**Motion-control camera crane on rails**

**Who needs it and why**
- Television studios that lay several passes of the same shot over each other.
- They need a robotic crane arm on a straight floor track that repeats a programmed camera move.

**What it must do**
- Carry a box camera with servo zoom lens (3.3 kg) plus 5 kg of accessories.
- Lens height 0.5 to 2.0 m, camera upright; reach 2.0 m from the turning axis.
- At 1.0 m lens height, push in 0.5 m with the carriage at rest.
- Travel 2.7 m at 0.8 m/s; swing ±130° at 45°/s; lift the lens at 0.8 m/s at full reach.
- Pan ±150°, tilt ±100°, roll ±80°, each at 80°/s.
- Repeat a lens position within 1 mm.

**What it must fit**
- Concrete studio floor; anchors are allowed.
- Track and anchors inside a strip 4.4 x 1.0 m.
- Complete crane with track: 800 kg at most.
- Supply 200 V; motors 3.9 kW in total. Amplifier cabinet and operator's desk are separate.
- Camera: two 3/8-16 tripod screws to ISO 1222, 40 mm apart; lens axis 60 mm above its foot.

**Safety and duty**
- Indoors, 10 to 35 °C, all-day takes with people nearby.
- The arm must not drop when power fails.
- Two-channel emergency stop on the machine, to ISO 13850.

**Business**
- Three cranes a year.
- Works cost about 80,000 euros each. Any special tooling must pay for itself within the first three.
- We are a special-machine builder with milling (tables up to 1.2 m), turning, welding and assembly. Local suppliers cast, mould, print, extrude, cut sheet and plate, forge, cut gears, make circuit boards and paint.

# The design

## What the stretched arm asks

The worst pose is boom, outer arm and head all stretched level. I estimate 1,350 N m at the shoulder, to be tested. Camera and accessories alone give 8.3 kg × 9.81 × 2.95 m = 240 N m; the arm's own weight is the rest. The crane weighs about 400 kg without its track.

That moment against a 1 m strip of floor settles the layout.

| Question | Chosen | Rejected, and why |
|---|---|---|
| Balance the boom? | Drive it at the shoulder | Counterweight: with the boom raised, its tail has only 345 mm above the turret plate. 1,350 / (9.81 × 0.345) = 399 kg, which takes 690 kg past the 800 kg limit |
| Keep the carriage upright? | Captive rails, anchored track | Free wheels: with a factor of 1.5, 1.5 × 1,350 / (400 × 9.81) = 0.52 m each side, so 1.03 m between wheels |
| Push in at one height? | Boom with an elbow | One rigid boom: its reach is fixed at each height |
| Leads through the pan? | Slip ring | Twisting lead: at 360° a metre, 170° needs 0.47 m; wrist axis to pan face is 207 mm |

## A narrow track that holds the crane down

The rails stand 690 mm apart. With the arm out sideways, the far rail is almost unloaded at rest, and at the shoulder's peak of 3,900 N m it is pulled up by 3,900 / 0.69 − 400 × 9.81 / 2 = 3,690 N. Four size 30 ball blocks hold the carriage both ways, and bolt-down feet pass the pull to the floor. Their M12 anchors aren't in the model yet; they stand 66 mm off the levelling screws, and must be sized for that leverage.

The beams are 60 × 100 × 8 steel tube in four sections of 960 mm, which our mill can take. Each top is skimmed as a rail seat, and the dowel holes are reamed from it, so fish plates bring neighbouring seats level. Crush sleeves carry bolt preload to the inner wall, so the tube isn't squeezed.

## Two links and a hanging head

Shoulder to elbow is 1,928 mm, elbow to wrist 380 mm, and the lens axis hangs 640 mm below the wrist. The shoulder stands 1,030 mm above the floor.

The boom is a welded box, 180 × 150 mm, of 4 mm aluminium. Its section modulus is about 141,000 mm³, so 1,350 N m gives under 10 MPa at the root, and the 3,900 N m peak 28 MPa; the seams' fatigue has to be worked out. Stiffness matters more: 5 kg at the wrist lowers the box's far end by about 0.1 mm. Three diaphragms keep it square.

At shoulder, elbow and wrist, the reducer's bearing locates the axis and a ball bearing supports the other side. That second seat is left free to find the axis, then screwed tight and dowelled where it stands. Otherwise two rigid seats would fight each other.

## Eight drives

| Axis | Motor | Ratio | Needed (estimate) | Rated | Speed |
|---|---|---|---|---|---|
| Track | 750 W | 10, rack | 400 kg × 1.5 m/s² = 600 N | 760 N | 0.94 m/s |
| Slew | 750 W | 3 × 120 | 270 kg m² with the head hanging × 2 rad/s² = 540 N m | 640 N m | 50°/s |
| Shoulder | 1.5 kW | 3 × 160 | 1,350 N m | 1,570 N m | 25°/s |
| Elbow | 400 W | 2 × 160 | 242 N m | 260 N m | 40°/s |
| Wrist | 200 W | 2 × 160 | 113 N m | 130 N m | 40°/s |
| Pan | 100 W | 2.5 × 80 | 13 N m | 40 N m | 90°/s |
| Tilt | 100 W | 2 × 100 | 5 kg, 100 mm off axis: 5 N m | 40 N m | 90°/s |
| Roll | 50 W | 100 | the same: 5 N m | 9 N m | 90°/s |

Slew and shoulder use cycloidal reducers with angular contact bearings. The five smaller joints use strain wave units with crossed roller bearings. All motors have absolute encoders. The track's peak of 2,150 N on a 30 mm pitch radius is 65 N m, and its gearbox permits 95.

Every axis except roll has a brake that closes by spring. Track, slew, shoulder, elbow and wrist have sensors ahead of their stops; pan, tilt and roll take their zero from the stops.

## Cables that turn with the joints

Fourteen circular connectors and four coax sockets sit on one carriage panel. The arm's cables climb in a slack loop outside the turret. The shoulder's four leads rise on the slew axis, gripped beyond both ends of a straight 464 mm run: 150 / 0.464 = 323° a metre, inside the 360 they are rated for. Pan and tilt have slip rings.

## Made in threes

Patterns and moulds would have to pay for themselves on three cranes, so nothing is cast or moulded.

| Pieces | Material | Process, and what it asks |
|---|---|---|
| Track beams, ties, rack bearer, fish plates | mild steel S235 | Sawn stock; the beams' side holes are referred to the rail seat |
| Carriage walls | S235 | Laser cut, welded to corner posts, tapped afterwards |
| Turret cheeks | S235 | Flame cut, welded to shoes, then milled from the faced sole |
| Boom plates, flanges | aluminium 5052-H32 | Cut, bent, welded; flanges finished loose and held in a fixture while the seams cool |
| Base plate, boom root, arm, wrist, head | aluminium 6061-T6 | Milled from plate or block; reducer and bearing seats share a set-up with their screw holes |
| Slew gears | 42CrMo4 | Turned and hobbed |
| Cable tube and sleeve | acetal | Turned |
| Guards, trays, clips, fairings | PA12 | Powder printed; no draft or tooling |
| Brake boards | FR4 | Etched |

Motors, reducers, rails, rack, belts, bearings, brakes, slip rings and connectors are bought.

## Building it and getting back in

The track is levelled, joined and anchored before rails and rack go on. Carriage, slew and turret follow. The shoulder goes in with its drive cheek dowelled; the bearing cheek follows the webs. Boom, then outer arm with wrist and pan unit, then head are bolted on.

For a new shoulder belt, the boom is let down on its pad and the motor plate comes off. For an elbow belt, the bearing cheek comes off sideways. The pan slip ring comes out downward once the fairing is off.

## Check against the brief

| Target | Verdict |
|---|---|
| 3.3 kg camera plus 5 kg | Not shown: the elbow has 7% in hand on estimated masses; to be tested |
| Lens 0.5 to 2.0 m | Met: 2.29 m with the line from shoulder to elbow at 80° and the outer arm level; 0.5 m with that line level and the outer arm 17° up |
| Reach 2.0 m | Met: 2.31 m |
| Push-in 0.5 m | Met: 1.66 to 2.23 m from the axis, 0.57 m |
| Travel 2.7 m, 0.8 m/s | Met if the 2.7 m includes speeding up and braking: 3.0 m between the controller's limits, of which the middle 2.77 m is free of forced creep; at 1.5 m/s², 0.8 m/s holds for 2.34 m of that |
| Swing ±130°, 45°/s | Met: ±150°, 50°/s |
| Lift 0.8 m/s | Met: 25°/s × 2.31 m = 1.0 m/s |
| Pan, tilt, roll | Met: ±170°, ±120°, ±90°, each 90°/s |
| Repeat within 1 mm | Missed if 25 K of warming falls between passes: 2,310 × 25 × 23 × 10⁻⁶ = 1.3 mm. The controller must correct for it; lost motion to be tested |
| Strip 4.4 × 1.0 m | Met: 3.90 × 0.86 m |
| 800 kg | About 690 kg estimated; to be weighed |
| 200 V, 3.9 kW | Met: 3.85 kW |
| Camera mounting | Met: two 3/8-16 screws in a slot with 40 mm of balance travel each way; foot 60 mm under the roll axis |
| No drop without power | Brakes on every joint that carries the arm: 16 × 160 = 2,560 N m at the shoulder, 3 × 160 = 480 N m at elbow and wrist; to be tested |
| Emergency stop | Two-channel button on the carriage; circuit to be proved to performance level c at least, and to be tested |
| All day at 35 °C, people nearby | Not shown: the elbow motor's heat, at 93% of its rating in a closed arm, is to be calculated; the lens can swing at 2.0 m/s, so a fence or a safe speed limit must be added |
| 80,000 euros | Not costed; pieces and the boom's welding fixture must be priced before release; welded sheet, plate work, printed nylon and bought drives serve it |

Still open:
- Elbow and wrist have little torque in hand: 7% and 13% of their ratings. Their loads must be summed from the final pieces; above 260 N m the elbow needs more belt reduction, since a larger motor would pass the 3.9 kW limit, and above 281 N m a larger reducer too.
- At the slew's hard stop, 166°, the leads twist 358° a metre against 360. If the stop's urethane gives about 3.5 mm, that is used up: the straight run must grow.
- Roll has no brake, so an off-centre load can turn the camera when power fails. The tilt slip ring has no ways left for a brake, and people work beside the camera, so the roll motor must get a brake, fed through the pan slip ring together with the tilt's, and the tilt a slip ring with two more ways. Neither is in the model yet, nor is a relay in the roll amplifier to short the motor's windings whenever power goes. That slows the load but doesn't hold it; how slowly it then sinks is to be tested.
- The head's wire connectors are held only by adhesive holders; screwed ones must replace them.
- The crane must not run without its floor anchors, which are still to be sized. Unanchored, crane and track resist tipping with 690 × 9.81 × 0.345 = 2,340 N m: enough at rest, but not against the shoulder's peak of 3,900 N m.

design.py (build123d, millimetres) builds the pieces and their assembly, and ends with product, the parts list, where each made piece names the folder of its shop programs. Its other words: bodies: what moves as one, the first standing still; joins: how the copies of a body hold; joints: a tree, each at 0 in the pose drawn; stops: copies that meet at the end of a range; couples: gears, screws, belts and cables; cables: drawn only; order: each copy with the way it comes from, and how far; show: about six seconds of the product at work; stands: false if it is held, hung or bolted down; mounted: what a wall, door or bench holds; yearly: how many are made in a year; spec: the ratings, loads, sizes and flows of such a product; drives: what moves each axis; tools: tool points with their payload; tolerances: datums, sizes and fits that matter, by piece. Part 1 of 6:

FILE: design.py
"""Rail-mounted motion-control camera crane: track, slew, shoulder, elbow, wrist, pan, tilt and roll."""
import functools
import math
from types import SimpleNamespace as Sizes

from build123d import *


# ---------------------------------------------------------------- pose, degrees
SLEW_POSE, BOOM_POSE, ARM_POSE, HEAD_LEAN, PAN_POSE, TILT_POSE = -50, 69, 0, 2, 48, 33

# ---------------------------------------------------------------- fasteners and fits
PITCH = {3: 0.5, 4: 0.7, 5: 0.8, 6: 1, 8: 1.25, 10: 1.5, 12: 1.75, 20: 2.5}
CLEAR = {3: 3.4, 4: 4.5, 5: 5.5, 6: 6.6, 8: 9, 10: 11, 12: 13.5}
HEAD = {3: 5.5, 4: 7, 5: 8.5, 6: 10, 8: 13, 10: 16, 12: 18}
KEY_FLATS = {3: 2.5, 4: 3, 5: 4, 6: 5, 8: 6, 10: 8, 12: 10}
COUNTERBORE = {4: 8, 5: 10, 6: 11, 8: 15, 10: 18, 12: 20}
LEAD_IN, PILOT_PLAY, KEYED_PLAY = 0.5, 0.04, 0.02
LARGEST_BORED, MILLED_PLAY = 100, 0.12
TIGHT, FREE = {d: round(d - 0.02, 2) for d in (4, 6, 8)}, {d: round(d + 0.03, 2) for d in (4, 6, 8)}  # reamed holes for dowels
FLOAT = 0.4  # each way, of a support bearing's outer ring: the reducer opposite locates the axis

# ---------------------------------------------------------------- track
GAUGE, SECTION, SECTIONS, TRACK_MID = 690, 960, 4, 230  # four sections give 3.1 m of travel
TRACK_L, BEAM_GAP = SECTION * SECTIONS, 1  # dowels, not the sawn ends, space the sections
BEAM_W, BEAM_H, BEAM_WALL, BEAM_R, SKIM, RAIL_SEAT = 60, 100, 8, 12, 0.5, 125
BEAM_Z = RAIL_SEAT + SKIM - BEAM_H / 2
TIE_W, TIE_H, TIE_Z, TIE_Y, TIE_BOLT = 25, 50, 60, 240, 12
TIE_TOP = TIE_Z + TIE_H / 2
CRUSH_D, CRUSH_HOLE, CRUSH_L = 18, 18.25, BEAM_W - BEAM_WALL
FOOT_Y, JOINT_BOLTS, JOINT_DOWEL = 360, [(30, 95), (80, 56)], (30, 60)  # from the joint, and above the floor
FISH_L, FISH_H, FISH_T, PLUG_L, PLUG_W, PLUG_H = 200, 60, 12, 95, 38, 60
STOP_T, STOP_TOP, BUFFER_D, BUFFER_L, BUFFER_Z = 30, 210, 50, 50, 182
RAIL_W, RAIL_H, RAIL_L, RAIL_PITCH, RAIL_GRIP = 28, 26, TRACK_L - 20, 80, 14  # size 30 profile rail
BLOCK_W, BLOCK_L, BLOCK_H, BLOCK_HOLES, BLOCK_Y = 60, 97, 45, 40, 250
RACK_X, RACK_W, RACK_H, RACK_PITCH, BEARER, PINION_D = 180, 25, 24, 120, 25, 60  # module 2, 30 teeth
DOG_L, DOG_H, DOG_T, DOG_DEPTH, DOG_FOOT, TRACK_SENSOR_Y = 230, 65, 15, 32, 20, 65

# ---------------------------------------------------------------- carriage
BASE_W, BASE_L, BASE_T, BASE_FLOOR = 840, 660, 25, 8
BASE_Z = RAIL_SEAT + BLOCK_H
BOX, WALL_T, POST, DECK, DECK_T, DECK_TOP = 580, 4, 30, 600, 20, 600
BOX_Z, DECK_Z = BASE_Z + BASE_T, DECK_TOP - DECK_T
BOX_H, POST_XY = DECK_Z - BOX_Z, BOX / 2 - WALL_T - POST / 2
VENT_W, VENT_H = 420, 10
PANEL_W, PANEL_H, PANEL_T, PANEL_Z, PANEL_RIM = 500, 230, 5, 405, 22
DRIVE_X, DRIVE_Y = RACK_X - RACK_W / 2 - PINION_D / 2, 130
SLIDE_W, SLIDE_L, SLIDE_T = 130, 170, 22
GUARD_D, GUARD_H, GUARD_WALL, GUARD_EAR = 90, 54, 3, 4
CLAMP_H, CLAMP_WINDOW, CLAMP_T, CLAMP_PAD = 34, 26, 20, 8.5
STOP_BOX, STOP_BOX_X, STOP_BOX_Z = (80, 110, 110), -210, 500
# MIL-C-5015 shells: the MS3102 receptacle's square flange, the spacing of its four screws, its rear and its coupling thread; the MS3106 plug's nut.
SHELLS = {"14S": Sizes(flange=30.2, screws=23, rear=19, thread=22.2, pitch=1.27, nut=28.5), "18": Sizes(flange=35, screws=27, rear=25.4, thread=28.6, pitch=1.41, nut=34),
          "20": Sizes(flange=38, screws=29.4, rear=28.6, thread=31.8, pitch=1.41, nut=37), "22": Sizes(flange=41.3, screws=31.8, rear=31.8, thread=34.9, pitch=1.41, nut=40.5),
          "28": Sizes(flange=50.8, screws=39.7, rear=41.3, thread=44.5, pitch=1.41, nut=50)}
SOCKET_FLANGE_T, SOCKET_FRONT, SOCKET_BACK, PLUG_END = 3, 21, -24, 98
# Panel connectors A to P: shell and insert, and key position. The live half has the sleeves, so no plug enters another's socket
INSERTS = {"14S-5": "5 contacts size 16", "14S-6": "6 contacts size 16", "18-1": "10 contacts size 16", "18-10": "4 contacts size 12, 23 A", "20-29": "17 contacts size 16",
           "22-14": "19 contacts size 16, 13 A", "22-22": "4 contacts size 8, 46 A", "28-21": "37 contacts size 16"}
CONNECTORS = {"A": ("18-10", ""), "B": ("18-1", ""), "C": ("22-22", ""), "D": ("18-1", "W"), "E": ("18-10", "X"), "F": ("18-1", "X"), "G": ("14S-5", ""), "H": ("20-29", ""),
              "J": ("22-14", ""), "K": ("22-14", ""), "L": ("28-21", ""), "M": ("28-21", ""), "N": ("14S-6", ""), "P": ("14S-6", "")}
COAX_D, COAX_FLAT, COAX_BACK, COAX_END = 12.7, 5.6, -22, 44  # insulated 75 ohm BNC bulkhead sockets, 1/2-28, in D holes
OUTLETS = "KMP"
BOARD_W, BOARD_L, BOARD_T, PILLAR = 52, 104, 1.6, 10

# ---------------------------------------------------------------- slew and turret
SLEW_PLATE, SLEW_PLATE_T, SLEW_SENSOR_R, SLEW_STOP_R, SLEW_STOP_D, SLEW_SWING = 490, 28, 150, 185, 36, 165
SLEW_SEAT = DECK_TOP + SLEW_PLATE_T
SLEW_RANGE, SLEW_DOG_W, SLEW_DOG_T, SLEW_DOG_SUNK = 150, 18, 6, 4  # the stop meets 16 degrees past the range
TRIP = 1  # degrees past a range, where the edge of a dog lies on its sensor's axis
SLEW_DOG_SPAN = 2 * (180 - SLEW_RANGE - TRIP)
MODULE, PINION_TEETH, WHEEL_TEETH, GEAR_W, BACKLASH = 2, 24, 72, 20, 0.12
PINION_HUB, PINION_HUB_L = 36, 14
GEAR_CENTRES = MODULE * (PINION_TEETH + WHEEL_TEETH) / 2
CASE_H, CASE_FLOOR, CASE_R, TUBE_D, TUBE_BORE = 66, 16, 122, 45, 37
SLEW_LEADS = {"motor": (10, -12), "encoder": (7, -1), "brake": (5, 7.5), "sensor": (4, 14.5)}  # the shoulder's: diameter, and lane in the slew's clips
SLEW_CLIP_H, BASE_CLIP_AT, WEB_CLIP_AT, SLEW_BEND = 14, (-75, -12), (-15, 130), 58
TURRET_L, TURRET_W, TURRET_CORNER, TURRET_Z, TURRET_TOP = 490, 430, 55, 632, 685
SHOE_L, SHOE_W, SHOE_T, SHOE_BOLT_Y = 340, 70, 20, 53
SHOULDER_Z = 1030
CHEEK_FOOT, CHEEK_TOP = TURRET_TOP + SHOE_T - SHOULDER_Z, 100
NEAR_W, NEAR_T, NEAR_FACE, FAR_W, FAR_T, FAR_FACE, FAR_EAR = 340, 30, 140, 280, 25, -95, 180
WEB_X, WEB_T, WEB_H, WEB_BOLT, WEB_WINDOW = 120, 20, {"rear": 150, "front": 195}, 40, (50, 45)
PAD, PAD_Y, BOOM_SWING = (80, 120, 35), 133, (-6, 84)  # the boom meets the pad 6 degrees below its range
PEG_R, PEG_D, PEG_L, PEG_BUSH, PEG_BUSH_BORE, PEG_COLLAR, PEG_COLLAR_T, PEG_SPIGOT = 115, 30, 20, 40, 29, 76, 17, 25
GROOVE_W, GROOVE_DEPTH, GROOVE_SWING = 44, 20, (-18, 88)  # its end meets the peg's bush 5 degrees above the range
SHIELD_R, SHIELD_SPAN, SHIELD_T, SHIELD_WALL = (62, 140), 240, 16, 3
LIMITER_D, LIMITER_L, LIMITER_HEAD, LIMITER_HEAD_T = 10, 10, 14, 1.5
HOUSING_D, HOUSING_T, HOUSING_BARREL = 146, 10, 104
SHOULDER_CENTRES, PILLAR_L, MOTOR_PLATE_T = 103, 52, 12
MOTOR_PLATE_Z = NEAR_FACE + NEAR_T + PILLAR_L
CAGE_D, CAGE_FLANGE_T, CAGE_DEPTH, CAGE_FLOOR, CAGE_EAR, CAGE_WALL = 76, 12, 63, 10, 70, 4  # the pulley housing
SHOULDER_MOTOR_Z = MOTOR_PLATE_Z + MOTOR_PLATE_T + CAGE_FLANGE_T
COVER_W, COVER_H, COVER_L, COVER_T, COVER_R, COVER_Y, COVER_SCREW_Y, CAP_H, CAP_R = 232, 230, 258, 2, 12, -50, 70, 12, 8
SHOULDER_SENSOR_R, SHOULDER_SENSOR_ANGLE, SHOULDER_WAY, SHOULDER_WAY_D = 115, 45, (-72, -142), 38
JUNCTION, JUNCTION_AT = (44, 64, 90), (218, 50)
RISER_W, RISER_H, RISER_AT = 20, 20, (-205, 22)

# ---------------------------------------------------------------- boom
ROOT_R, ROOT_NECK, ROOT_TOP, ROOT_EAR, ROOT_POCKET = 145, 95, 216, 20, 110
BOOM_W, BOOM_D, BOOM_T, BOOM_BEND_R = 150, 180, 4, 6
CRANK_X, CRANK, TAPER, TIP = 1385, 14, 1.5, 555
FLANGE_T, ROOT_FLANGE, TIP_FLANGE, TIP_PILOT = 12, (256, 210), (204, 190), 70
GUSSET_L, GUSSET_H, GUSSET_T = 125, 28, 6
DIAPHRAGM_X = (600, 980, 1340)
BOOM_X = ROOT_TOP + FLANGE_T
CLIP_L, CLIP_W, CLIP_H, CLIP_SCREW, CLIP_GRIP = 58, 14, 16, 23, 0.5
HARNESS, LANES, LEAD_D = (13, 11, 7), (9.5, -10.5, -1), 7  # power, signals and the camera's cable; the head's hybrid leads
BUNDLE, TIE_BAND, TIE_BAND_T = ((-5.5, -1.5), (6.5, -1.5), (1.3, 5.8)), 9, 1.5  # the three where they are tied together

# ---------------------------------------------------------------- elbow, outer arm and wrist
FORK_R, FORK_FOOT, FORK_DROP, FORK_BASE_T, FORK_GAP, FORK_T = 88, 80, 146, 16, 72, 16
RIB_L, RIB_H, RIB_T, RIB_SCREW, FORK_DOWEL, CHEEK_PLAY = 100, 22, 16, 22, 40, 0.5
TIP_X = TIP - FORK_DROP - FORK_BASE_T - FLANGE_T
ARM_L, ARM_R, ARM_HALF, ARM_WALL, NEAR_LID_T, FAR_LID_T = 380, 75, 70, 10, 6, 3
ARM_NEAR, ARM_FAR = ARM_HALF - NEAR_LID_T, FAR_LID_T - ARM_HALF
ARM_WEB, ARM_WEB_T, BULKHEAD_T, ARM_CENTRES, RECESS = 24, 8, 20, 126, 2
NUT_PLATE, NUT_PLATE_T, TRAY_R, TRAY_T = 64, 4, (44, 26.5), 2.5
TRUNNION_D, TRUNNION_FLANGE, TRUNNION_T, RING_D, RING_BORE, RING_T = 45, 70, 6, 82, 54, 4
TRUNNION_PLATE_X, SEAM, SHAFT_WAY, ARM_SENSOR_R, ARM_SENSOR_GAP = 92, 0.3, 30, 56, 0.8
WRIST_HALF, WRIST_TOP, WRIST_CORNER, WRIST_BOTTOM = 67, 80, 50, -200
BOBBIN_AT, POST_AT, BOBBIN_D, BOBBIN_FOOT, KEEPER_D = (-12, 48), (-36, -168), 36, 6.5, 10
BOBBIN_TOP, WRIST_WAY, WRIST_WAY_D, WRIST_WEB = BOBBIN_FOOT + 4 * LEAD_D + 0.5, (0, -108), 30, 5
ARM_BUFFER_D, ARM_BUFFER_L, WRIST_BUFFER_L, ELBOW_BUFFER, WRIST_BUFFER = 30, 20, 15, (95, -26), (ARM_L - 89, 48)  # x and z on the arm
ELBOW_PIN, ELBOW_PIN_D, ELBOW_PIN_L, ELBOW_STOP_Z = (12, -10), 24, 22, (-42, 2)
BREATHER_AT, BREATHER_D = (128, -ARM_R, -52), 16
ELBOW_SWING, WRIST_RANGE, ELBOW_OVERRUN, WRIST_OVERRUN = (-110, 40), 110, 8, 5  # from full speed the brakes need 6 and 3.1 degrees
ELBOW_STOPS, WRIST_STOP = (ELBOW_SWING[0] - ELBOW_OVERRUN, ELBOW_SWING[1] + ELBOW_OVERRUN), WRIST_RANGE + WRIST_OVERRUN - 90
LIMIT_DOG_L, LIMIT_DOG_W, LIMIT_DOG_T, LIMIT_DOG_R, LIMIT_DOG_PROUD = 34, 18, 3, 3.5, 1

# ---------------------------------------------------------------- head
PAN_TOP, PAN_SEAT, PAN_WALL, PAN_LID_T, PAN_CENTRES, PAN_MOTOR_ANGLE, PAN_EAR = -135, -162, 10, 3, 160, 52, 32
PAN_PLATE_T, PAN_PLATE_X, PAN_LUG_R, PAN_LUG_H, PAN_LUG_SPAN, HEAD_LUG = 6, 38, (60, 70), 4.5, 6, 24  # the lugs meet at 174 degrees
PAN_COVER_H, PAN_COVER_BACK, PAN_COVER_T = 107, 23.5, 2
WRIST_STOP_L, WRIST_STOP_W, WRIST_STOP_Z, WRIST_STOP_VALLEY = 120, 34, 50, 6
HEAD_R, HEAD_ARM_H, HEAD_ROOF, LEG_X, LEG_T, LEG_FLOOR, LEG_WALL, LEG_LID_T = 48, 83, 12, 135, 62, 10, 8, 2
TILT_DROP, TILT_CENTRES = 433, 391
LEG_DECK_Z, LEG_DECK_T, LEG_DECK_END, LEG_WAY_D = 28.5, 2.5, 350, 16
FAIRING_X, FAIRING_H, FAIRING_T, FAIRING_WAY, FAIRING_WAY_D = 50, 72, 2.5, (-19, 19), 17
SLEEVES, SLEEVE_T = {"tilt": Sizes(d=16, bore=11, flange=22)}, 2
SLEEVE_PRESS, SLEEVE_LAND, SLEEVE_GUIDE, DECK_PLAY, DRUM_CONNECTOR_AT = 0.08, 8, 12.7, 0.6, (-4, 31)
HEAD_POCKET_R, SLIP_RING_SEAT, ROTOR_PLAY, TAIL_D, TAIL_RISE, CORD_GRIP_LIP = HEAD_R - 10, 25, 0.75, 4, 7, 2
INLINE_D, INLINE_L, INLINE_Z, INLINE_ANGLE, SNAP_CLIP_SCREW, SNAP_CLIP_TAB, SNAP_CLIP_FOOT = 15, 50, 13, 116, (-44, 21), 16, 3  # the camera's coupler on the pan lid
CONNECTOR_L, CONNECTOR_T, CONNECTOR_X, CONNECTOR_Z = 25, 12, 34, -68  # on the head arm's walls
HEAD_CONNECTORS = {"Tilt": Sizes(poles=12, side=1), "Roll": Sizes(poles=10, side=-1)}
TILT_ARM_T, TILT_BEAM_T, TILT_HUB_R, TILT_ARM_R, TILT_POCKET, ROLL_Y, ROLL_R, ROLL_T, DRUM_L = 16, 26, 52, 35, 10, 205, 58, 16, 84
TILT_STOP_R, TILT_STOP_SPAN, TILT_STOP_H, TILT_PIN_ANGLE, ROLL_STOP_R, ROLL_STOP = (37, 48), 101, 19, 30, 48, 104  # pins meet them 4 degrees past the ranges
CRADLE_W, CRADLE_T, CRADLE_DROP, CRADLE_NOSE, CRADLE_BACK_T = 76, 10, 60, -140, 12
KEEL_W, KEEL_T, KEEL_END = 43, 6, -60
CAMERA_SCREW, CAMERA_SCREW_PROUD, CAMERA_SOCKET, CAMERA_SCREW_Y, BALANCE = 9.525, 4.5, 7, (25, 65), 40  # 3/8-16 tripod screws to ISO 1222

# ---------------------------------------------------------------- bought drive units
# Servo motors: flange, pilot, bolt circle and shaft to the usual 40, 60, 80 and 100 frames.
FRAME_40 = dict(side=40, flange=6, pilot=30, pcd=46, bolts=2, bolt=4, shaft=8, reach=25, key=3)
FRAME_60 = dict(side=60, flange=8, pilot=50, pcd=70, bolts=4, bolt=4, shaft=14, reach=30, key=5)
MOTORS = {
    "750 W": Sizes(side=80, flange=8, pilot=70, pcd=90, bolts=4, bolt=5, shaft=19, reach=35, key=6, length=148),
    "1500 W": Sizes(side=100, flange=10, pilot=95, pcd=115, bolts=4, bolt=8, shaft=19, reach=55, key=6, length=187),
    "400 W": Sizes(**FRAME_60, length=89), "200 W": Sizes(**FRAME_60, length=80),
    "100 W": Sizes(**FRAME_40, length=102), "50 W": Sizes(**FRAME_40, length=72)}
# Angled plugs on the motors' threaded sockets: rise is from the socket's foot to the barrel's axis, reach from there to the cable.
ANGLED = {"shoulder": Sizes(thread=32, d=37, rise=38, reach=60), "carriage": Sizes(thread=23, d=28, rise=28, reach=55),
          "encoder": Sizes(thread=17, d=22, rise=24, reach=48), "arm": Sizes(thread=14, d=18, rise=14, reach=40)}
SOCKET_L = 4
# Strain wave units with a crossed roller bearing; the seat is z = 0, the output face z = -reach. bore is the shaft's, centre the output flange's.
WAVES = {
    32: Sizes(od=138, flange=14, body=113, reach=54, pilot=90, spigot=8, pcd=125, bolts=8, bolt=6, out=78, out_pcd=55, out_bolts=8, out_bolt=10, shaft=15, stub=87, bore=0, centre=26, key=5),
    25: Sizes(od=113, flange=12, body=86, reach=45, pilot=67, spigot=7, pcd=100, bolts=8, bolt=5, out=62, out_pcd=42, out_bolts=6, out_bolt=8, shaft=15, stub=96, bore=0, centre=20, key=5),
    "hollow 25": Sizes(od=113, flange=12, body=86, reach=45, pilot=67, spigot=7, pcd=100, bolts=8, bolt=5, out=62, out_pcd=46, out_bolts=6, out_bolt=6, shaft=38, stub=26, bore=29, centre=29, key=5),
    20: Sizes(od=93, flange=10, body=72, reach=38, pilot=56, spigot=6, pcd=82, bolts=6, bolt=5, out=50, out_pcd=36, out_bolts=6, out_bolt=5, shaft=25, stub=26, bore=18, centre=18, key=4),
    14: Sizes(od=73, flange=8, body=56, reach=32, pilot=38, spigot=5, pcd=65, bolts=6, bolt=4, out=36, out_pcd=23, out_bolts=6, out_bolt=4, shaft=16, stub=4, bore=0, centre=0, key=0)}
# Cycloidal units with an angular contact pair; the seat is z = 0, the carrier's face z = reach.
CYCLOIDS = {
    "slew": Sizes(od=250, flange=20, pilot=200, sunk=53, barrel=200, high=31, reach=37, pcd=226, bolts=12, bolt=10, out=170, out_pcd=130, out_bolts=12, out_bolt=10, shaft=76, stub=-74, bore=50),
    "shoulder": Sizes(od=290, flange=22, pilot=226, sunk=40, barrel=236, high=55, reach=69, pcd=264, bolts=16, bolt=10, out=180, out_pcd=140, out_bolts=12, out_bolt=12, shaft=25, stub=180, bore=0)}
SLEW_UNIT, SHOULDER_UNIT, PAN_UNIT = CYCLOIDS["slew"], CYCLOIDS["shoulder"], WAVES["hollow 25"]
GEARBOX = Sizes(d=120, length=120, pilot=90, spigot=6, pcd=108, bolt=8, collar=45, shoulder=12, shaft=32, reach=70, key=10)  # planetary, frame 120
# Capsule slip ring of 56 rings; the flange's face is z = 0, and the rotor ends in a potted head with two flats.
SLIP_RING = Sizes(d=24.8, length=86, od=44, flange=3, pcd=35, bolts=3, bolt=3, shaft=10, rings=13, journal=6, head=22, flats=17, reach=98)
TILT_RING = Sizes(d=12.5, length=28, shaft=5, rings=7, journal=4, head=12, flats=6, reach=35)  # 18 rings and no flange; z = 0 is the case's end
BRAKES = {"shoulder": Sizes(od=100, high=40, pcd=88, bolt=5, shaft=20, key=6), "arm": Sizes(od=76, high=28, pcd=66, bolt=4, shaft=15, key=5)}
# Timing pulleys: the teeth start at z = 0, the hub lies below; a single flange is at z = 0.
PULLEYS = {
    "shoulder motor": Sizes(teeth=24, pitch=5, wide=37, rim=3, flanges=1, shaft=19, key=6, hub=0, long=0, screw=5),
    "shoulder": Sizes(teeth=72, pitch=5, wide=37, rim=3, flanges=1, shaft=25, key=8, hub=0, long=0, screw=6),
    "arm motor": Sizes(teeth=24, pitch=5, wide=18, rim=3, flanges=2, shaft=14, key=5, hub=28, long=8, screw=4),
    "arm": Sizes(teeth=48, pitch=5, wide=18, rim=0, flanges=0, shaft=15, key=5, hub=0, long=0, screw=5),
    "head motor": Sizes(teeth=24, pitch=3, wide=12, rim=2, flanges=2, shaft=8, key=3, hub=18, long=7, screw=3),
    "pan": Sizes(teeth=60, pitch=3, wide=12, rim=0, flanges=0, shaft=38, key=5, hub=0, long=0, screw=4),
    "tilt": Sizes(teeth=48, pitch=3, wide=12, rim=0, flanges=0, shaft=25, key=4, hub=0, long=0, screw=4)}
SHOULDER_BELT_Z, ARM_BELT_Z, HEAD_BELT_Z, TENSION = 220, 37, 14, 2
BEARINGS = {"6210": (50, 90, 20), "6908": (40, 62, 12), "6006": (30, 55, 13), "6806": (30, 42, 7), "6805": (25, 37, 7), "6002": (15, 32, 9)}
STEADY_Z = MOTOR_PLATE_Z + 1  # of the 6805 that steadies the shoulder's input shaft
HUB_STEP = 2  # between the shoulder motor pulley's teeth and each of its bearings
PULLEY_BEARINGS = {"6006": -HUB_STEP - BEARINGS["6006"][2], "6806": PULLEYS["shoulder motor"].wide + HUB_STEP}
ELBOW_SEAT, WRIST_SEAT = (WAVES[size].reach - FORK_GAP - RECESS for size in (32, 25))
TILT_ARM_X = LEG_X - WAVES[20].reach + RECESS - TILT_ARM_T
CRADLE_Y = ROLL_Y - WAVES[14].reach + RECESS
SLEEVE_L = WAVES[20].reach + WAVES[20].stub + 1.5


# ---------------------------------------------------------------- hole patterns
def polar(r, angle):
    return r * math.cos(math.radians(angle)), r * math.sin(math.radians(angle))


def circle(d, count, start=None):
    return [polar(d / 2, (180 / count if start is None else start) + 360 * k / count) for k in range(count)]


def grid(xs, ys):
    return [(x, y) for x in xs for y in ys]


def both(v):
    return -v, v


def row(length, pitch):
    return [pitch * (k + 0.5) - length / 2 for k in range(round(length / pitch))]


def moved(points, dx, dy):
    return [(x + dx, y + dy) for x, y in points]


def motor_holes(name):
    return circle(MOTORS[name].pcd, MOTORS[name].bolts, 45)


def case_holes(unit):
    return circle(unit.pcd, unit.bolts)


def output_holes(unit):
    return circle(unit.out_pcd, unit.out_bolts)


def at_both_ends(points):
    """The same pattern about the elbow and, turned round, about the wrist."""
    return points + [(ARM_L - x, -y) for x, y in points]


CENTRE = [(0, 0)]
SECTION_Y = [TRACK_MID + y for y in row(TRACK_L, SECTION)]
BEAM_L, TIES_Y = SECTION - BEAM_GAP, [y + dy for y in row(TRACK_L, SECTION) for dy in both(TIE_Y)]
BEAM_BOLTS = [(way * (SECTION / 2 - y), z - BEAM_Z) for way in both(1) for y, z in JOINT_BOLTS]
TIE_BOLTS = moved(grid(both(TIE_Y), both(TIE_BOLT)), 0, TIE_Z - BEAM_Z)
FISH_BOLTS, FISH_DOWELS = ([(way * y, z - BEAM_Z) for way in both(1) for y, z in points] for points in (JOINT_BOLTS, [JOINT_DOWEL]))
RACK_SCREWS, RACK_DOWELS = grid([0], row(TRACK_L, RACK_PITCH)), grid([0], (-1800, -840, -600, 600, 840, 1800))
BLOCKS = grid(both(GAUGE / 2), both(BLOCK_Y))
BLOCK_SCREWS = [p for x, y in BLOCKS for p in moved(grid(both(BLOCK_HOLES / 2), both(BLOCK_HOLES / 2)), x, y)]
POSTS = grid(both(POST_XY), both(POST_XY))
SLIDE_SCREWS, GUARD_SCREWS = grid(both(45), both(70)), grid([0], both(52))
BASE_EARTH, TURRET_EARTH, ROOT_EARTH, ARM_EARTH = (-205, -160), (218, -60), (208, -40), (186, -56)
PANEL_EARTH, WALL_EARTH, HANGER_EARTH = (130, -78), (120, 150), (-20, -104)
LEAD_CLIP_RUN, LEAD_CLIP_TAB, ARM_CLIP, TILT_CLIPS = 40, 10, (150, -14), grid((80, 150), [0])
TRACK_SENSORS = grid([-RACK_X], both(TRACK_SENSOR_Y))
BOARD_HOLES, BASE_BOARD_AT = grid(both(BOARD_W / 2 - 5), both(BOARD_L / 2 - 5)), (-60, 170)
CLAMP_AT, CLAMP_SCREW, OUTRIGGER_T = (-530, 40), 62, 6
OUTRIGGER_SCREWS = grid((130, 190), both(CLAMP_SCREW))
PANEL_SCREWS = grid((-240, -80, 80, 240), both(PANEL_H / 2 - 10))
SOCKET_ROWS = (-6, 58)
SOCKETS = dict(zip(CONNECTORS, grid((-200, -145, -90), (-36, 19)) + grid((-8, 52, 112, 172), SOCKET_ROWS)))
COAX = [(-208, z + dz) for z in SOCKET_ROWS for dz in both(13)]  # video and sync, in beside N and out beside P
STOP_BOX_SCREWS = grid([0], both(40))
BASE_BLANKS, FORK_BLANK = grid((70, 190), [-308]), [(TIP_FLANGE[0] / 2, 80, FORK_BASE_T / 2)]  # threads for lashing and lifting eyes, closed by bright screws
SLEW_PLATE_SCREWS = [p for p in grid((-220, 0, 220), (-220, 0, 220)) if p != (0, 0)]
SLEW_DOWELS = [(220, 110), (-220, -110)]
SLEW_SENSOR, SLEW_STOP = [(0, SLEW_SENSOR_R)], [(-SLEW_STOP_R, 0)]
CASE_SCREWS = [polar(CASE_R - 11, a) for a in (55, 125, 180, 235, 305)] + [(GEAR_CENTRES + 47, 0)]
WHEEL_SCREWS, TUBE_SCREWS = circle(63, 6), circle(62, 3, 0)
SHOE_BOLTS, SHOE_DOWELS = grid((-135, -45, 45, 135), [SHOE_BOLT_Y]), grid(both(90), [SHOE_BOLT_Y])
WEB_BOLTS = [(x, CHEEK_FOOT + y) for x, high in zip(both(WEB_X), WEB_H.values()) for y in (WEB_BOLT, high - WEB_BOLT)]
PAD_SCREWS, JUNCTION_SCREWS = grid([0], both(40)), grid([0], both(40))
PILLARS, CLIP_SCREWS = grid(both(96), (35, -110)), grid([0], both(CLIP_SCREW))
PIVOT_SCREWS, HOUSING_SCREWS, HOUSING_DOWELS = circle(80, 6), circle(128, 4), circle(128, 2, 0)
PEG_SCREWS, SHIELD_SCREWS = circle(54, 4), [polar(100, way * a - 90) for way in both(1) for a in (40, 105)]
CAGE_SCREWS = grid(both(CAGE_EAR - 10), (-2, 32))
SHOULDER_SENSOR = [polar(SHOULDER_SENSOR_R, SHOULDER_SENSOR_ANGLE)]
ROOT_BOLTS, ROOT_DOWELS = grid(both(112), (-51, -17, 17, 51)), [(112, 34), (-112, -34)]
TIP_BOLTS, ELBOW_STOP_SCREWS = grid(both(92), (-60, -20, 20, 60)), grid(both(18), [-18])
FORK_SCREWS, RIB_SCREWS = grid((-60, -20, 20, 60), [-FORK_GAP - FORK_T / 2]), grid([RIB_H / 2 - FORK_DROP], both(RIB_SCREW))
FORK_DOWELS, RIB_DOWELS = grid(both(FORK_DOWEL), [-FORK_GAP - FORK_T / 2]), grid([RIB_H / 2 - FORK_DROP], both(FORK_DOWEL))
ARM_RIM = ARM_R - 5.5
ARM_LID_SCREWS, LID_SEAM_X = grid((100, 190, 280), both(ARM_RIM)), 195
BELT_LID_SCREWS, COUPLER_PLATE_SCREWS = grid((100, LID_SEAM_X - 9), both(ARM_RIM)), grid((LID_SEAM_X + 9, 280), both(ARM_RIM))
PLATE_SCREWS, PLATE_DOWELS = [polar(ARM_RIM, a) for a in (120, 240)] + grid([70], both(ARM_RIM)), grid([20], both(ARM_R - ARM_WALL / 2))
ARM_SENSOR, LIMIT_DOG_SCREWS = [(-ARM_SENSOR_R, 0)], grid((18, 28), [0])
TRUNNION_SCREWS, RING_SCREWS = circle(59, 4), circle(72, 4)
ARM_WAYS, TRAY_SCREWS = at_both_ends(grid([ARM_CENTRES], both(52))), grid([84], both(45))
STRIP_X, STRIP_W = 183, 22
TERMINAL_SCREWS = grid([STRIP_X], both(36))
GLAND, LEADS = (215, -6), circle(8.4, 3, 0)
COUPLERS = {"long": Sizes(at=(256, 40), angle=10, length=145), "short": Sizes(at=(222, -42), angle=0, length=90)}
COUPLER_D, COUPLER_Z, COUPLER_WAY, COUPLER_SCREWS = 26, 26, 20, grid(both(12.5), both(12.5))
COUPLER_HOLES = [tuple((Pos(*c.at) * Rot(0, 0, c.angle) * Pos(*p)).position)[:2] for c in COUPLERS.values() for p in COUPLER_SCREWS]
BOARD_HEADERS = [(-16, 0), (16, -24), (16, 0), (16, 24)]
WRIST_SCREWS = {"near": grid(both(52), (-148, -187)), "far": grid((-52, -10), (-148, -187))}
WRIST_DOWELS = {"near": grid(both(58), [-170]), "far": [(-58, -170), (-31, -187)]}
KEEPER_AT = (BOBBIN_AT[0] + (BOBBIN_D + KEEPER_D) / 2 + LEAD_D - CLIP_GRIP, BOBBIN_AT[1])
PAN_LEAD_WAY = (4, -104)
PAN_MOTOR_AT = polar(PAN_CENTRES, PAN_MOTOR_ANGLE)
PAN_LID_SCREWS, WRIST_STOP_SCREWS, PAN_PLATE_SCREWS = [(-30, 62), (-61.5, 0), (61.5, 0)], grid(both(12), [-59]), grid((-28, 0), both(26))
PAN_EAR_PLACE = Pos(*PAN_MOTOR_AT) * Rot(0, 0, PAN_MOTOR_ANGLE)
PAN_COVER_SCREWS, SLIP_RING_SCREWS = grid([-31], both(11)), circle(SLIP_RING.pcd, SLIP_RING.bolts, 0)
LEG_TOP = TILT_DROP + RECESS
LEG_SCREWS, LEG_WAY = grid((LEG_TOP - 20, LEG_TOP - 68), both(34)), (LEG_TOP - HEAD_ARM_H - 20, 26)
LEG_EARTH, YOKE_EARTH = (LEG_TOP - HEAD_ARM_H - 32, -15), (42, 6)
LEG_LID_SCREWS = grid((0, 135, 270, 405), both(HEAD_R - LEG_WALL / 2))
LEG_DECK_SCREWS = grid((60, 190, 250), [0])  # between the belt's strands; the last two hold the lead's clips as well
FAIRING_SCREWS = grid((0, 40), both(HEAD_R - 5))
ROLL_SCREW_Y, DRUM_SCREWS = (-27, -13, 13, 27), circle(98, 3, 60)
TILT_PIN, ROLL_PIN, ROLL_PINS = [polar(sum(TILT_STOP_R) / 2, TILT_PIN_ANGLE)], [(0, -ROLL_STOP_R)], [polar(ROLL_STOP_R, 90 + a) for a in both(ROLL_STOP)]
TILT_CASE_SCREWS = circle(WAVES[20].pcd, WAVES[20].bolts, 90)  # the first two hold the tilt's stop as well
CRADLE_SCREW_X, CONTROLLER_Y = (-27, -13, 13, 27), -105
CONTROLLER_SCREWS = moved(grid([0], both(20)), 0, CONTROLLER_Y)


# ---------------------------------------------------------------- frames
def frame(origin, x, z):
    return Plane(origin=origin, x_dir=x, z_dir=z).location


def dogs(r, first, last):
    """On a face over which a sensor runs from the first angle to the last: the two dogs' leading edges, with x pointing on out of the range."""
    return [Rot(0, 0, angle + way * TRIP) * Pos(r, 0, -LIMIT_DOG_PROUD) * Rot(0, 0, 90 * way) for angle, way in ((first, -1), (last, 1))]


FLIP = Rot(180, 0, 0)
WORLD = Location()
PANEL = frame((-BOX / 2, 0, PANEL_Z), (0, -1, 0), (-1, 0, 0))
HATCH = Rot(0, 0, 180) * PANEL
STOP_STATION = frame((STOP_BOX_X, BOX / 2, STOP_BOX_Z), (-1, 0, 0), (0, 1, 0))
TRACK_GEARBOX = Pos(DRIVE_X, DRIVE_Y, BASE_Z)
TRACK_MOTOR = TRACK_GEARBOX * Pos(0, 0, GEARBOX.length) * FLIP
SLEW_DRIVE = Pos(0, 0, SLEW_SEAT)
GEAR_CASE = Pos(0, 0, DECK_Z - CASE_H) * Rot(0, 0, -90)
SLEW_MOTOR = GEAR_CASE * Pos(GEAR_CENTRES, 0, 0)
SLEW_WHEEL = Pos(0, 0, SLEW_SEAT + SLEW_UNIT.stub + 3 - GEAR_W) * Rot(0, 0, -90)
SLEW_PINION = SLEW_WHEEL * Pos(GEAR_CENTRES, 0, 0)
TURRET = Rot(0, 0, SLEW_POSE)
# In the arm's frames x runs along the link, y is up and z points to the motor cover's side.
SHOULDER = TURRET * Pos(0, 0, SHOULDER_Z) * Rot(90, 0, 0)
SHOES = [TURRET * Pos(0, -NEAR_FACE, TURRET_TOP) * Rot(0, 0, 180), TURRET * Pos(0, -FAR_FACE, TURRET_TOP)]
WEBS = [SHOULDER * frame((x - WEB_T / 2, CHEEK_FOOT, (NEAR_FACE + FAR_FACE) / 2), (0, 0, -1), (1, 0, 0)) for x in both(WEB_X)]
SHOULDER_MOTOR = SHOULDER * Pos(0, -SHOULDER_CENTRES, SHOULDER_MOTOR_Z) * Rot(0, 0, 90) * FLIP  # its sockets face up, over the brake
CAGE = SHOULDER * Pos(0, -SHOULDER_CENTRES, MOTOR_PLATE_Z + MOTOR_PLATE_T)
COVER = SHOULDER * Pos(0, COVER_Y, NEAR_FACE + NEAR_T)
BOOM = SHOULDER * Rot(0, 0, BOOM_POSE)
SHOULDER_DRIVE = SHOULDER * Pos(0, 0, BOOM_W / 2)
PIVOT = BOOM * Pos(0, 0, -BOOM_W / 2) * FLIP
KNEE = Pos(CRANK_X, 0, 0) * Rot(0, 0, -CRANK)
ACROSS = frame((0, 0, 0), (0, 1, 0), (1, 0, 0))
ROOT_FACE = BOOM * Pos(ROOT_TOP, 0, 0) * ACROSS
TIP_FACE = BOOM * KNEE * Pos(TIP_X, 0, 0) * ACROSS
CLIPS = [Pos(x, -50, 0) for x in (420, 760, 1090)] + [KNEE * Pos(250, -42, 0)]
FORK = BOOM * KNEE * Pos(TIP, 0, 0)
ARM = FORK * Rot(0, 0, ARM_POSE + CRANK - BOOM_POSE)
WRIST = ARM * Pos(ARM_L, 0, 0) * Rot(0, 0, HEAD_LEAN - ARM_POSE)
ARM_ENDS = [ARM, ARM * Pos(ARM_L, 0, 0) * Rot(0, 0, 180)]
SHOULDER_DOGS = [Pos(0, 0, -BOOM_W / 2) * dog for dog in dogs(SHOULDER_SENSOR_R, *[SHOULDER_SENSOR_ANGLE - a for a in reversed(BOOM_SWING)])]
ELBOW_DOGS, WRIST_DOGS = dogs(ARM_SENSOR_R, *[180 + a for a in ELBOW_SWING]), dogs(ARM_SENSOR_R, *[a - 90 for a in both(WRIST_RANGE)])
ELBOW_DRIVE, WRIST_DRIVE = ARM_ENDS[0] * Pos(0, 0, ELBOW_SEAT), ARM_ENDS[1] * Pos(0, 0, WRIST_SEAT)
ARM_MOTORS = [end * Pos(ARM_CENTRES, 0, ARM_WEB) * Rot(0, 0, 90) for end in ARM_ENDS]  # their sockets face the long walls
BOARDS = [Pos(*BASE_BOARD_AT, BOX_Z), ARM * Pos(ARM_L / 2, 0, ARM_WEB) * FLIP]
# In the head's frames z is up along the pan axis.
HANGER = WRIST * Rot(-90, 0, 0)
PAN_DRIVE = HANGER * Pos(0, 0, PAN_SEAT) * Rot(0, 0, PAN_MOTOR_ANGLE)
PAN_PLATE = HANGER * Pos(0, 0, PAN_TOP) * PAN_EAR_PLACE
PAN_MOTOR = PAN_PLATE * Pos(0, 0, PAN_PLATE_T) * Rot(0, 0, 90) * FLIP
PAN = HANGER * Pos(0, 0, PAN_SEAT - PAN_UNIT.reach) * Rot(0, 0, PAN_POSE)
LEG = PAN * frame((LEG_X, 0, -TILT_DROP), (0, 0, 1), (1, 0, 0))
TILT_MOTOR = LEG * Pos(TILT_CENTRES, 0, 0) * Rot(0, 0, 180)
TILT = PAN * Pos(0, 0, -TILT_DROP) * Rot(TILT_POSE, 0, 0)
TILT_ARM = TILT * frame((TILT_ARM_X, 0, 0), (0, 1, 0), (1, 0, 0))
ROLL_DRIVE = TILT * frame((0, ROLL_Y, 0), (1, 0, 0), (0, 1, 0))
ROLL_MOTOR = ROLL_DRIVE * Pos(0, 0, ROLL_T) * FLIP
CRADLE_BACK = TILT * frame((0, CRADLE_Y, 0), (1, 0, 0), (0, -1, 0))
CRADLE = TILT * Pos(0, 0, -CRADLE_DROP - CRADLE_T)

# ---------------------------------------------------------------- features
STANDING, CUT = (Align.CENTER, Align.CENTER, Align.MIN), Mode.SUBTRACT


def boss(d, z0, z1, at=CENTRE, mode=Mode.ADD):
    with Locations(*[(x, y, min(z0, z1)) for x, y in at]):
        Cylinder(d / 2, abs(z1 - z0), align=STANDING, mode=mode)


def bore(d, z0, z1, at=CENTRE):
    boss(d, z0, z1, at, CUT)


def block(x0, x1, y0, y1, z0, z1, mode=Mode.ADD):
    with Locations(((x0 + x1) / 2, (y0 + y1) / 2, (z0 + z1) / 2)):
        Box(abs(x1 - x0), abs(y1 - y0), abs(z1 - z0), mode=mode)


def countersink(d, face, depth, at):
    """A 90 degree cone, d across at the face; depth is negative downward."""
    with Locations(*[Pos(x, y, face) * (FLIP if depth < 0 else WORLD) for x, y in at]):
        Cone(d / 2, d / 2 - abs(depth), abs(depth), align=STANDING, mode=CUT)


def sunk_holes(size, face, back, at):
    """For ISO 10642 heads."""
    bore(CLEAR[size], face, back, at)
    countersink(2.24 * size, face, math.copysign((2.24 * size - CLEAR[size]) / 2, back - face), at)


def seat_size(d):
    """Seats are bored to H7; those too large for the boring head are milled, and get more play."""
    return d if d <= LARGEST_BORED else round(d + MILLED_PLAY, 2)


def seat(d, mouth, floor, at=CENTRE):
    """A bore for a pilot or a bearing, with its lead-in."""
    bore(seat_size(d), mouth, floor, at)
    countersink(seat_size(d) + 2 * LEAD_IN, mouth, math.copysign(LEAD_IN, floor - mouth), at)


def counterbore(size, face, back, at):
    bore(CLEAR[size], face, back, at)
    bore(COUNTERBORE[size], face, face + math.copysign(size + 1, back - face), at)


def cross_holes(d, depth, way, at):
    """Holes that start at the points and run along way."""
    with Locations(*[Plane(origin=p, z_dir=way).location for p in at]):
        Cylinder(d / 2, depth, align=STANDING, mode=CUT)


def slab(sketch, z0, z1, mode=Mode.ADD):
    extrude(Pos(0, 0, z0) * sketch, amount=z1 - z0, dir=(0, 0, 1), mode=mode)


def turned(points, mode=Mode.ADD):
    """Revolves the (diameter, z) outline about z."""
    with BuildSketch(Plane.XZ) as half:
        Polygon(*[(d / 2, z) for d, z in points], align=None)
    revolve(half.sketch, Axis.Z, mode=mode)


def outline(*corners):
    """A polygon of (x, y) or (x, y, corner radius), counter-clockwise."""
    with BuildSketch() as shape:
        Polygon(*[c[:2] for c in corners], align=None)
        for x, y, r in (c for c in corners if len(c) == 3):
            fillet(shape.vertices().sort_by_distance((x, y, 0))[0], r)
    return shape.sketch


def plate(x0, x1, y0, y1, r):
    return outline((x0, y0, r), (x1, y0, r), (x1, y1, r), (x0, y1, r))

def wrap(*circles):
    """The outline drawn taut round (x, y, radius), counter-clockwise; radius 0 is a corner, a negative one a hollow."""
    spans = []
    for (x0, y0, r0), (x1, y1, r1) in zip(circles, circles[1:] + circles[:1]):
        a = math.degrees(math.atan2(y1 - y0, x1 - x0) - math.acos((r0 - r1) / math.hypot(x1 - x0, y1 - y0)))
        spans.append((a, Vector(x0, y0) + Vector(polar(r0, a)), Vector(x1, y1) + Vector(polar(r1, a))))
    with BuildSketch() as shape:
        with BuildLine():
            for (x, y, r), (before, _, arrive), (after, leave, onward) in zip(circles, spans[-1:] + spans, spans):
                if r:
                    turn = (after - before) % 360 if r > 0 else -((before - after) % 360)
                    ThreePointArc(arrive, Vector(x, y) + Vector(polar(r, before + turn / 2)), leave)
                Line(leave, onward)
        make_face()
    return shape.sketch


def sector(radii, middle, span):
    """A piece of a ring, with radial ends."""
    with BuildSketch() as shape:
        with BuildLine():
            for r in radii:
                CenterArc((0, 0), r, middle - span / 2, span)
            for a in both(span / 2):
                Line(*[polar(r, middle + a) for r in radii])
        make_face()
    return shape.sketch


def slots(width, travel, at, angle=0):
    with BuildSketch() as shape:
        with Locations(*at):
            SlotCenterToCenter(2 * travel, width, rotation=angle)
    return shape.sketch


def arc_slot(r, first, span, width):
    with BuildSketch() as shape:
        with BuildLine(mode=Mode.PRIVATE) as path:
            CenterArc((0, 0), r, first, span)
        SlotArc(path.wire(), width)
    return shape.sketch


def hexagon(flats):
    with BuildSketch() as shape:
        RegularPolygon(flats / 2, 6, major_radius=False)
    return shape.sketch


def motor_slots(name, z0, z1, at, angle):
    """Slots for a motor's pilot and screws, so that it slides to tension its belt."""
    motor, place = MOTORS[name], Pos(*at) * Rot(0, 0, angle)
    slab(place * slots(motor.pilot + 0.2, TENSION, CENTRE), z0, z1, CUT)
    slab(place * slots(CLEAR[motor.bolt], TENSION, motor_holes(name)), z0, z1, CUT)


def dog_seats(places):
    """Pockets and threads for limit dogs."""
    for place in places:
        top = place.position.Z + LIMIT_DOG_T
        slab(place * plate(-0.2, LIMIT_DOG_L + 0.2, *both(LIMIT_DOG_W / 2 + 0.2), LIMIT_DOG_R), 0, LIMIT_DOG_T, CUT)
        bore(3, top, top + 9, [tuple((place * Pos(*p)).position)[:2] for p in LIMIT_DOG_SCREWS])


def key_height(width):
    return 0.4 * width


def key(shaft, width, z0, z1):
    """A DIN 6885 key in its shaft."""
    block(shaft / 2 - 2, shaft / 2 + key_height(width), -width / 2, width / 2, z0, z1)


def keyway_top(shaft, width):
    return shaft / 2 + key_height(width) + 0.4


def keyed_bore(shaft, width, z0, z1):
    bore(shaft + KEYED_PLAY, z0, z1)
    block(0, keyway_top(shaft, width), *both((width + KEYED_PLAY) / 2), z0, z1, CUT)


def spur_outline(teeth, start):
    """Involute teeth of 20 degrees; start is the angle of the first tooth's middle."""
    pitch_r = MODULE * teeth / 2
    base_r, root_r, tip_r = pitch_r * math.cos(math.radians(20)), pitch_r - 1.25 * MODULE, pitch_r + MODULE

    def involute(r):
        angle = math.acos(min(base_r / r, 1))
        return math.degrees(math.tan(angle) - angle)

    def flank(r, middle, side):
        return polar(r, middle + side * (math.degrees((math.pi * MODULE - BACKLASH) / 4 / pitch_r) + involute(pitch_r) - involute(r)))

    with BuildSketch() as shape:
        with BuildLine():
            for middle in (start + 360 * k / teeth for k in range(teeth)):
                ThreePointArc(*[flank(r, middle, -1) for r in (root_r, pitch_r, tip_r)])
                ThreePointArc(flank(tip_r, middle, -1), polar(tip_r, middle), flank(tip_r, middle, 1))
                ThreePointArc(*[flank(r, middle, 1) for r in (tip_r, pitch_r, root_r)])
                Line(flank(root_r, middle, 1), flank(root_r, middle + 360 / teeth, -1))
        make_face()
    return shape.sketch


# ================================================================ track
def make_track_beam():
    """Rectangular tube, its top skimmed for the rail; the outer wall is at +x."""
    with BuildPart() as beam:
        with BuildSketch(Plane.XZ):
            RectangleRounded(BEAM_W, BEAM_H, BEAM_R)
            RectangleRounded(BEAM_W - 2 * BEAM_WALL, BEAM_H - 2 * BEAM_WALL, BEAM_R - BEAM_WALL, mode=CUT)
        extrude(amount=BEAM_L / 2, both=True)
        block(*both(BEAM_W), *both(SECTION), BEAM_H / 2 - SKIM, BEAM_H, CUT)
        bore(8, 0, BEAM_H, grid([0], row(SECTION, RAIL_PITCH)))
        bore(12, 0, -BEAM_H, grid([0], both(FOOT_Y)))
        for d, depth in ((CLEAR[10], BEAM_W), (CRUSH_HOLE, BEAM_W / 2)):  # the crush sleeves pass the outer wall
            cross_holes(d, depth, (-1, 0, 0), [(BEAM_W / 2, y, z) for y, z in TIE_BOLTS + BEAM_BOLTS])
        cross_holes(FREE[8], BEAM_W / 2, (1, 0, 0), [(-BEAM_W / 2, y, JOINT_DOWEL[1] - BEAM_Z) for y in both(SECTION / 2 - JOINT_DOWEL[0])])
    return beam.part


def make_crush_sleeve():
    """Leads a bolt's preload from its head to the beam's inner wall, so that the tube and its rail seat are not squeezed"""
    with BuildPart() as sleeve:
        turned([(CLEAR[10], 0), (CRUSH_D - 0.6, 0), (CRUSH_D, 0.3), (CRUSH_D, CRUSH_L - 0.3), (CRUSH_D - 0.6, CRUSH_L), (CLEAR[10], CRUSH_L)])
    return sleeve.part


def make_cross_tie():
    half = (GAUGE - BEAM_W) / 2
    with BuildPart() as tie:
        Box(2 * half, TIE_W, TIE_H)
        for side in both(1):
            cross_holes(10, 26, (-side, 0, 0), [(side * half, 0, z) for z in both(TIE_BOLT)])
        bore(8, TIE_H / 2, TIE_H / 2 - 20, grid(both(RACK_X), [0]))
    return tie.part


def make_rack_bearer():
    """One bar over all the ties, so that no joint of the rack hangs free."""
    with BuildPart() as bearer:
        Box(BEARER, TRACK_L, BEARER, align=STANDING)
        sunk_holes(8, BEARER, 0, grid([0], TIES_Y))
        bore(6, BEARER, BEARER - 14, RACK_SCREWS)
        bore(TIGHT[6], 0, BEARER, RACK_DOWELS)
    return bearer.part


def make_fish_plate():
    """Bridges two beams on their inner walls; its dowels bring their rail seats level. x runs along the track"""
    with BuildPart() as fish:
        Box(FISH_L, FISH_H, FISH_T, align=STANDING)
        bore(10, 0, FISH_T, FISH_BOLTS)
        bore(TIGHT[8], 0, FISH_T, FISH_DOWELS)
    return fish.part


def make_end_stop():
    """Lies loose in a beam's end, bolted to the inner wall, and carries the buffer; its heel bears on the beam, which lies at -x"""
    half, heel, top = PLUG_H / 2, -BEAM_H / 2, STOP_TOP - BEAM_Z
    with BuildPart() as stop:
        slab(outline((-PLUG_L, -half, 8), (0, -half, 10.5), (0, heel, 1), (STOP_T, heel, 8), (STOP_T, top, 8), (0, top, 1), (0, half, 10.5), (-PLUG_L, half, 4)), 0, PLUG_W)
        bore(10, 0, PLUG_W, [(BEAM_GAP / 2 - y, z - BEAM_Z) for y, z in JOINT_BOLTS])
        cross_holes(8, 20, (1, 0, 0), [(0, BUFFER_Z - BEAM_Z, PLUG_W / 2)])
    return stop.part


def make_track_dog():
    """Bridges the last two ties, and bears a person's weight. Its top is under one sensor 155 before the buffers, and under both 25 before them"""
    jaw, far, under = TIE_W / 2 + 0.3, -2 * TIE_Y, DOG_H - DOG_DEPTH
    inner, outer = ([(x - jaw, -6), (x - jaw, 0), (x + jaw, 0), (x + jaw, -6)] for x in (far, 0))
    with BuildPart() as dog:
        slab(outline((far - 28, -6, 4), *inner, (far + 28, -6, 4), (-DOG_L, under, 10), (-42, under, 10), (-42, -6, 4), *outer, (28, -6, 4), (28, DOG_FOOT, 4), (-20, DOG_FOOT, 4),
                     (-20, DOG_H, 4), (-DOG_L, DOG_H, 2), (-DOG_L - 5, DOG_H - 5, 4), (far + 20, DOG_FOOT, 4), (far - 28, DOG_FOOT, 4)), *both(DOG_T / 2))
        cross_holes(CLEAR[8], DOG_FOOT, (0, 1, 0), [(x, 0, 0) for x in (far, 0)])
    return dog.part


# ================================================================ carriage
def make_base_plate():
    with BuildPart() as base:
        slab(plate(*both(BASE_W / 2), *both(BASE_L / 2), 15), 0, BASE_T)
        counterbore(8, BASE_T, 0, BLOCK_SCREWS)
        bore(CLEAR[12], 0, BASE_T, POSTS)
        slab(slots(GEARBOX.d + 4, TENSION, [(DRIVE_X, DRIVE_Y)]), 0, BASE_T, CUT)
        slab(slots(11, TENSION, moved(SLIDE_SCREWS, DRIVE_X, DRIVE_Y)), 0, BASE_T, CUT)  # sets the pinion's mesh
        slab(plate(-150, 230, -240, 20, 15), BASE_FLOOR, BASE_T, CUT)
        bore(4, 0, BASE_FLOOR, moved(CLIP_SCREWS, *BASE_CLIP_AT))
        bore(12, 0, BASE_T, TRACK_SENSORS)  # M12 x 1
        bore(5, BASE_T, BASE_T - 13, [BASE_EARTH])
        bore(10, BASE_T, BASE_T - 21, BASE_BLANKS)
        bore(3, BASE_T, BASE_T - 9, moved(BOARD_HOLES, *BASE_BOARD_AT))
        bore(6, BASE_T, BASE_T - 16, moved(OUTRIGGER_SCREWS, *CLAMP_AT))
    return base.part


def make_corner_post():
    """Carries the deck inside the walls"""
    with BuildPart() as post:
        Box(POST, POST, BOX_H, align=STANDING)
        bore(12, 0, 28)
        bore(12, BOX_H, BOX_H - 28)
    return post.part


END_WALL_UPRIGHTS = [((BOX / 2, 0), (BOX / 2, BOX_H)), ((-BOX / 2, BOX_H), (-BOX / 2, 0))]  # the box's corners


def end_wall_outline():
    return outline((-BOX / 2, 0), (-VENT_W / 2, 0), (-VENT_W / 2, VENT_H, 4), (VENT_W / 2, VENT_H, 4), (VENT_W / 2, 0), (BOX / 2, 0), (BOX / 2, BOX_H), (-BOX / 2, BOX_H))


def make_front_wall():
    with BuildPart() as wall:
        slab(end_wall_outline(), 0, WALL_T)
    return wall.part


def make_rear_wall():
    with BuildPart() as wall:
        slab(end_wall_outline(), 0, WALL_T)
        bore(CLEAR[5], 0, WALL_T, moved(STOP_BOX_SCREWS, -STOP_BOX_X, STOP_BOX_Z - BOX_Z))
        bore(16, 0, WALL_T, [(-STOP_BOX_X, STOP_BOX_Z - BOX_Z)])
        bore(5, 0, WALL_T, [WALL_EARTH])
    return wall.part


def make_side_wall():
    middle = PANEL_Z - BOX_Z
    with BuildPart() as wall:
        block(*both(BOX / 2 - WALL_T), 0, BOX_H, 0, WALL_T)
        slab(Pos(0, middle) * plate(*both(PANEL_W / 2 - PANEL_RIM), *both(PANEL_H / 2 - PANEL_RIM), 10), 0, WALL_T, CUT)
        bore(4, 0, WALL_T, moved(PANEL_SCREWS, 0, middle))
    return wall.part


def shell(letter):
    return SHELLS[CONNECTORS[letter][0].split("-")[0]]


def flange_holes(letter):
    return grid(both(shell(letter).screws / 2), both(shell(letter).screws / 2))


SOCKET_SCREWS = [p for letter, (y, z) in SOCKETS.items() for p in moved(flange_holes(letter), -y, z)]


def d_shape(play):
    with BuildSketch() as shape:
        Circle(COAX_D / 2 + play)
        with Locations((0, COAX_FLAT + play)):
            Rectangle(COAX_D, COAX_D, align=(Align.CENTER, Align.MIN), mode=CUT)
    return shape.sketch


def make_connector_panel():
    with BuildPart() as panel:
        slab(plate(*both(PANEL_W / 2), *both(PANEL_H / 2), 6), 0, PANEL_T)
        bore(CLEAR[4], 0, PANEL_T, PANEL_SCREWS)
        for letter, (y, z) in SOCKETS.items():
            bore(round(shell(letter).rear + 1), 0, PANEL_T, [(-y, z)])
        bore(3, 0, PANEL_T, SOCKET_SCREWS)
        for at in COAX:
            slab(Pos(*at) * d_shape(0.1), 0, PANEL_T, CUT)
        bore(5, 0, PANEL_T, [PANEL_EARTH])
    return panel.part
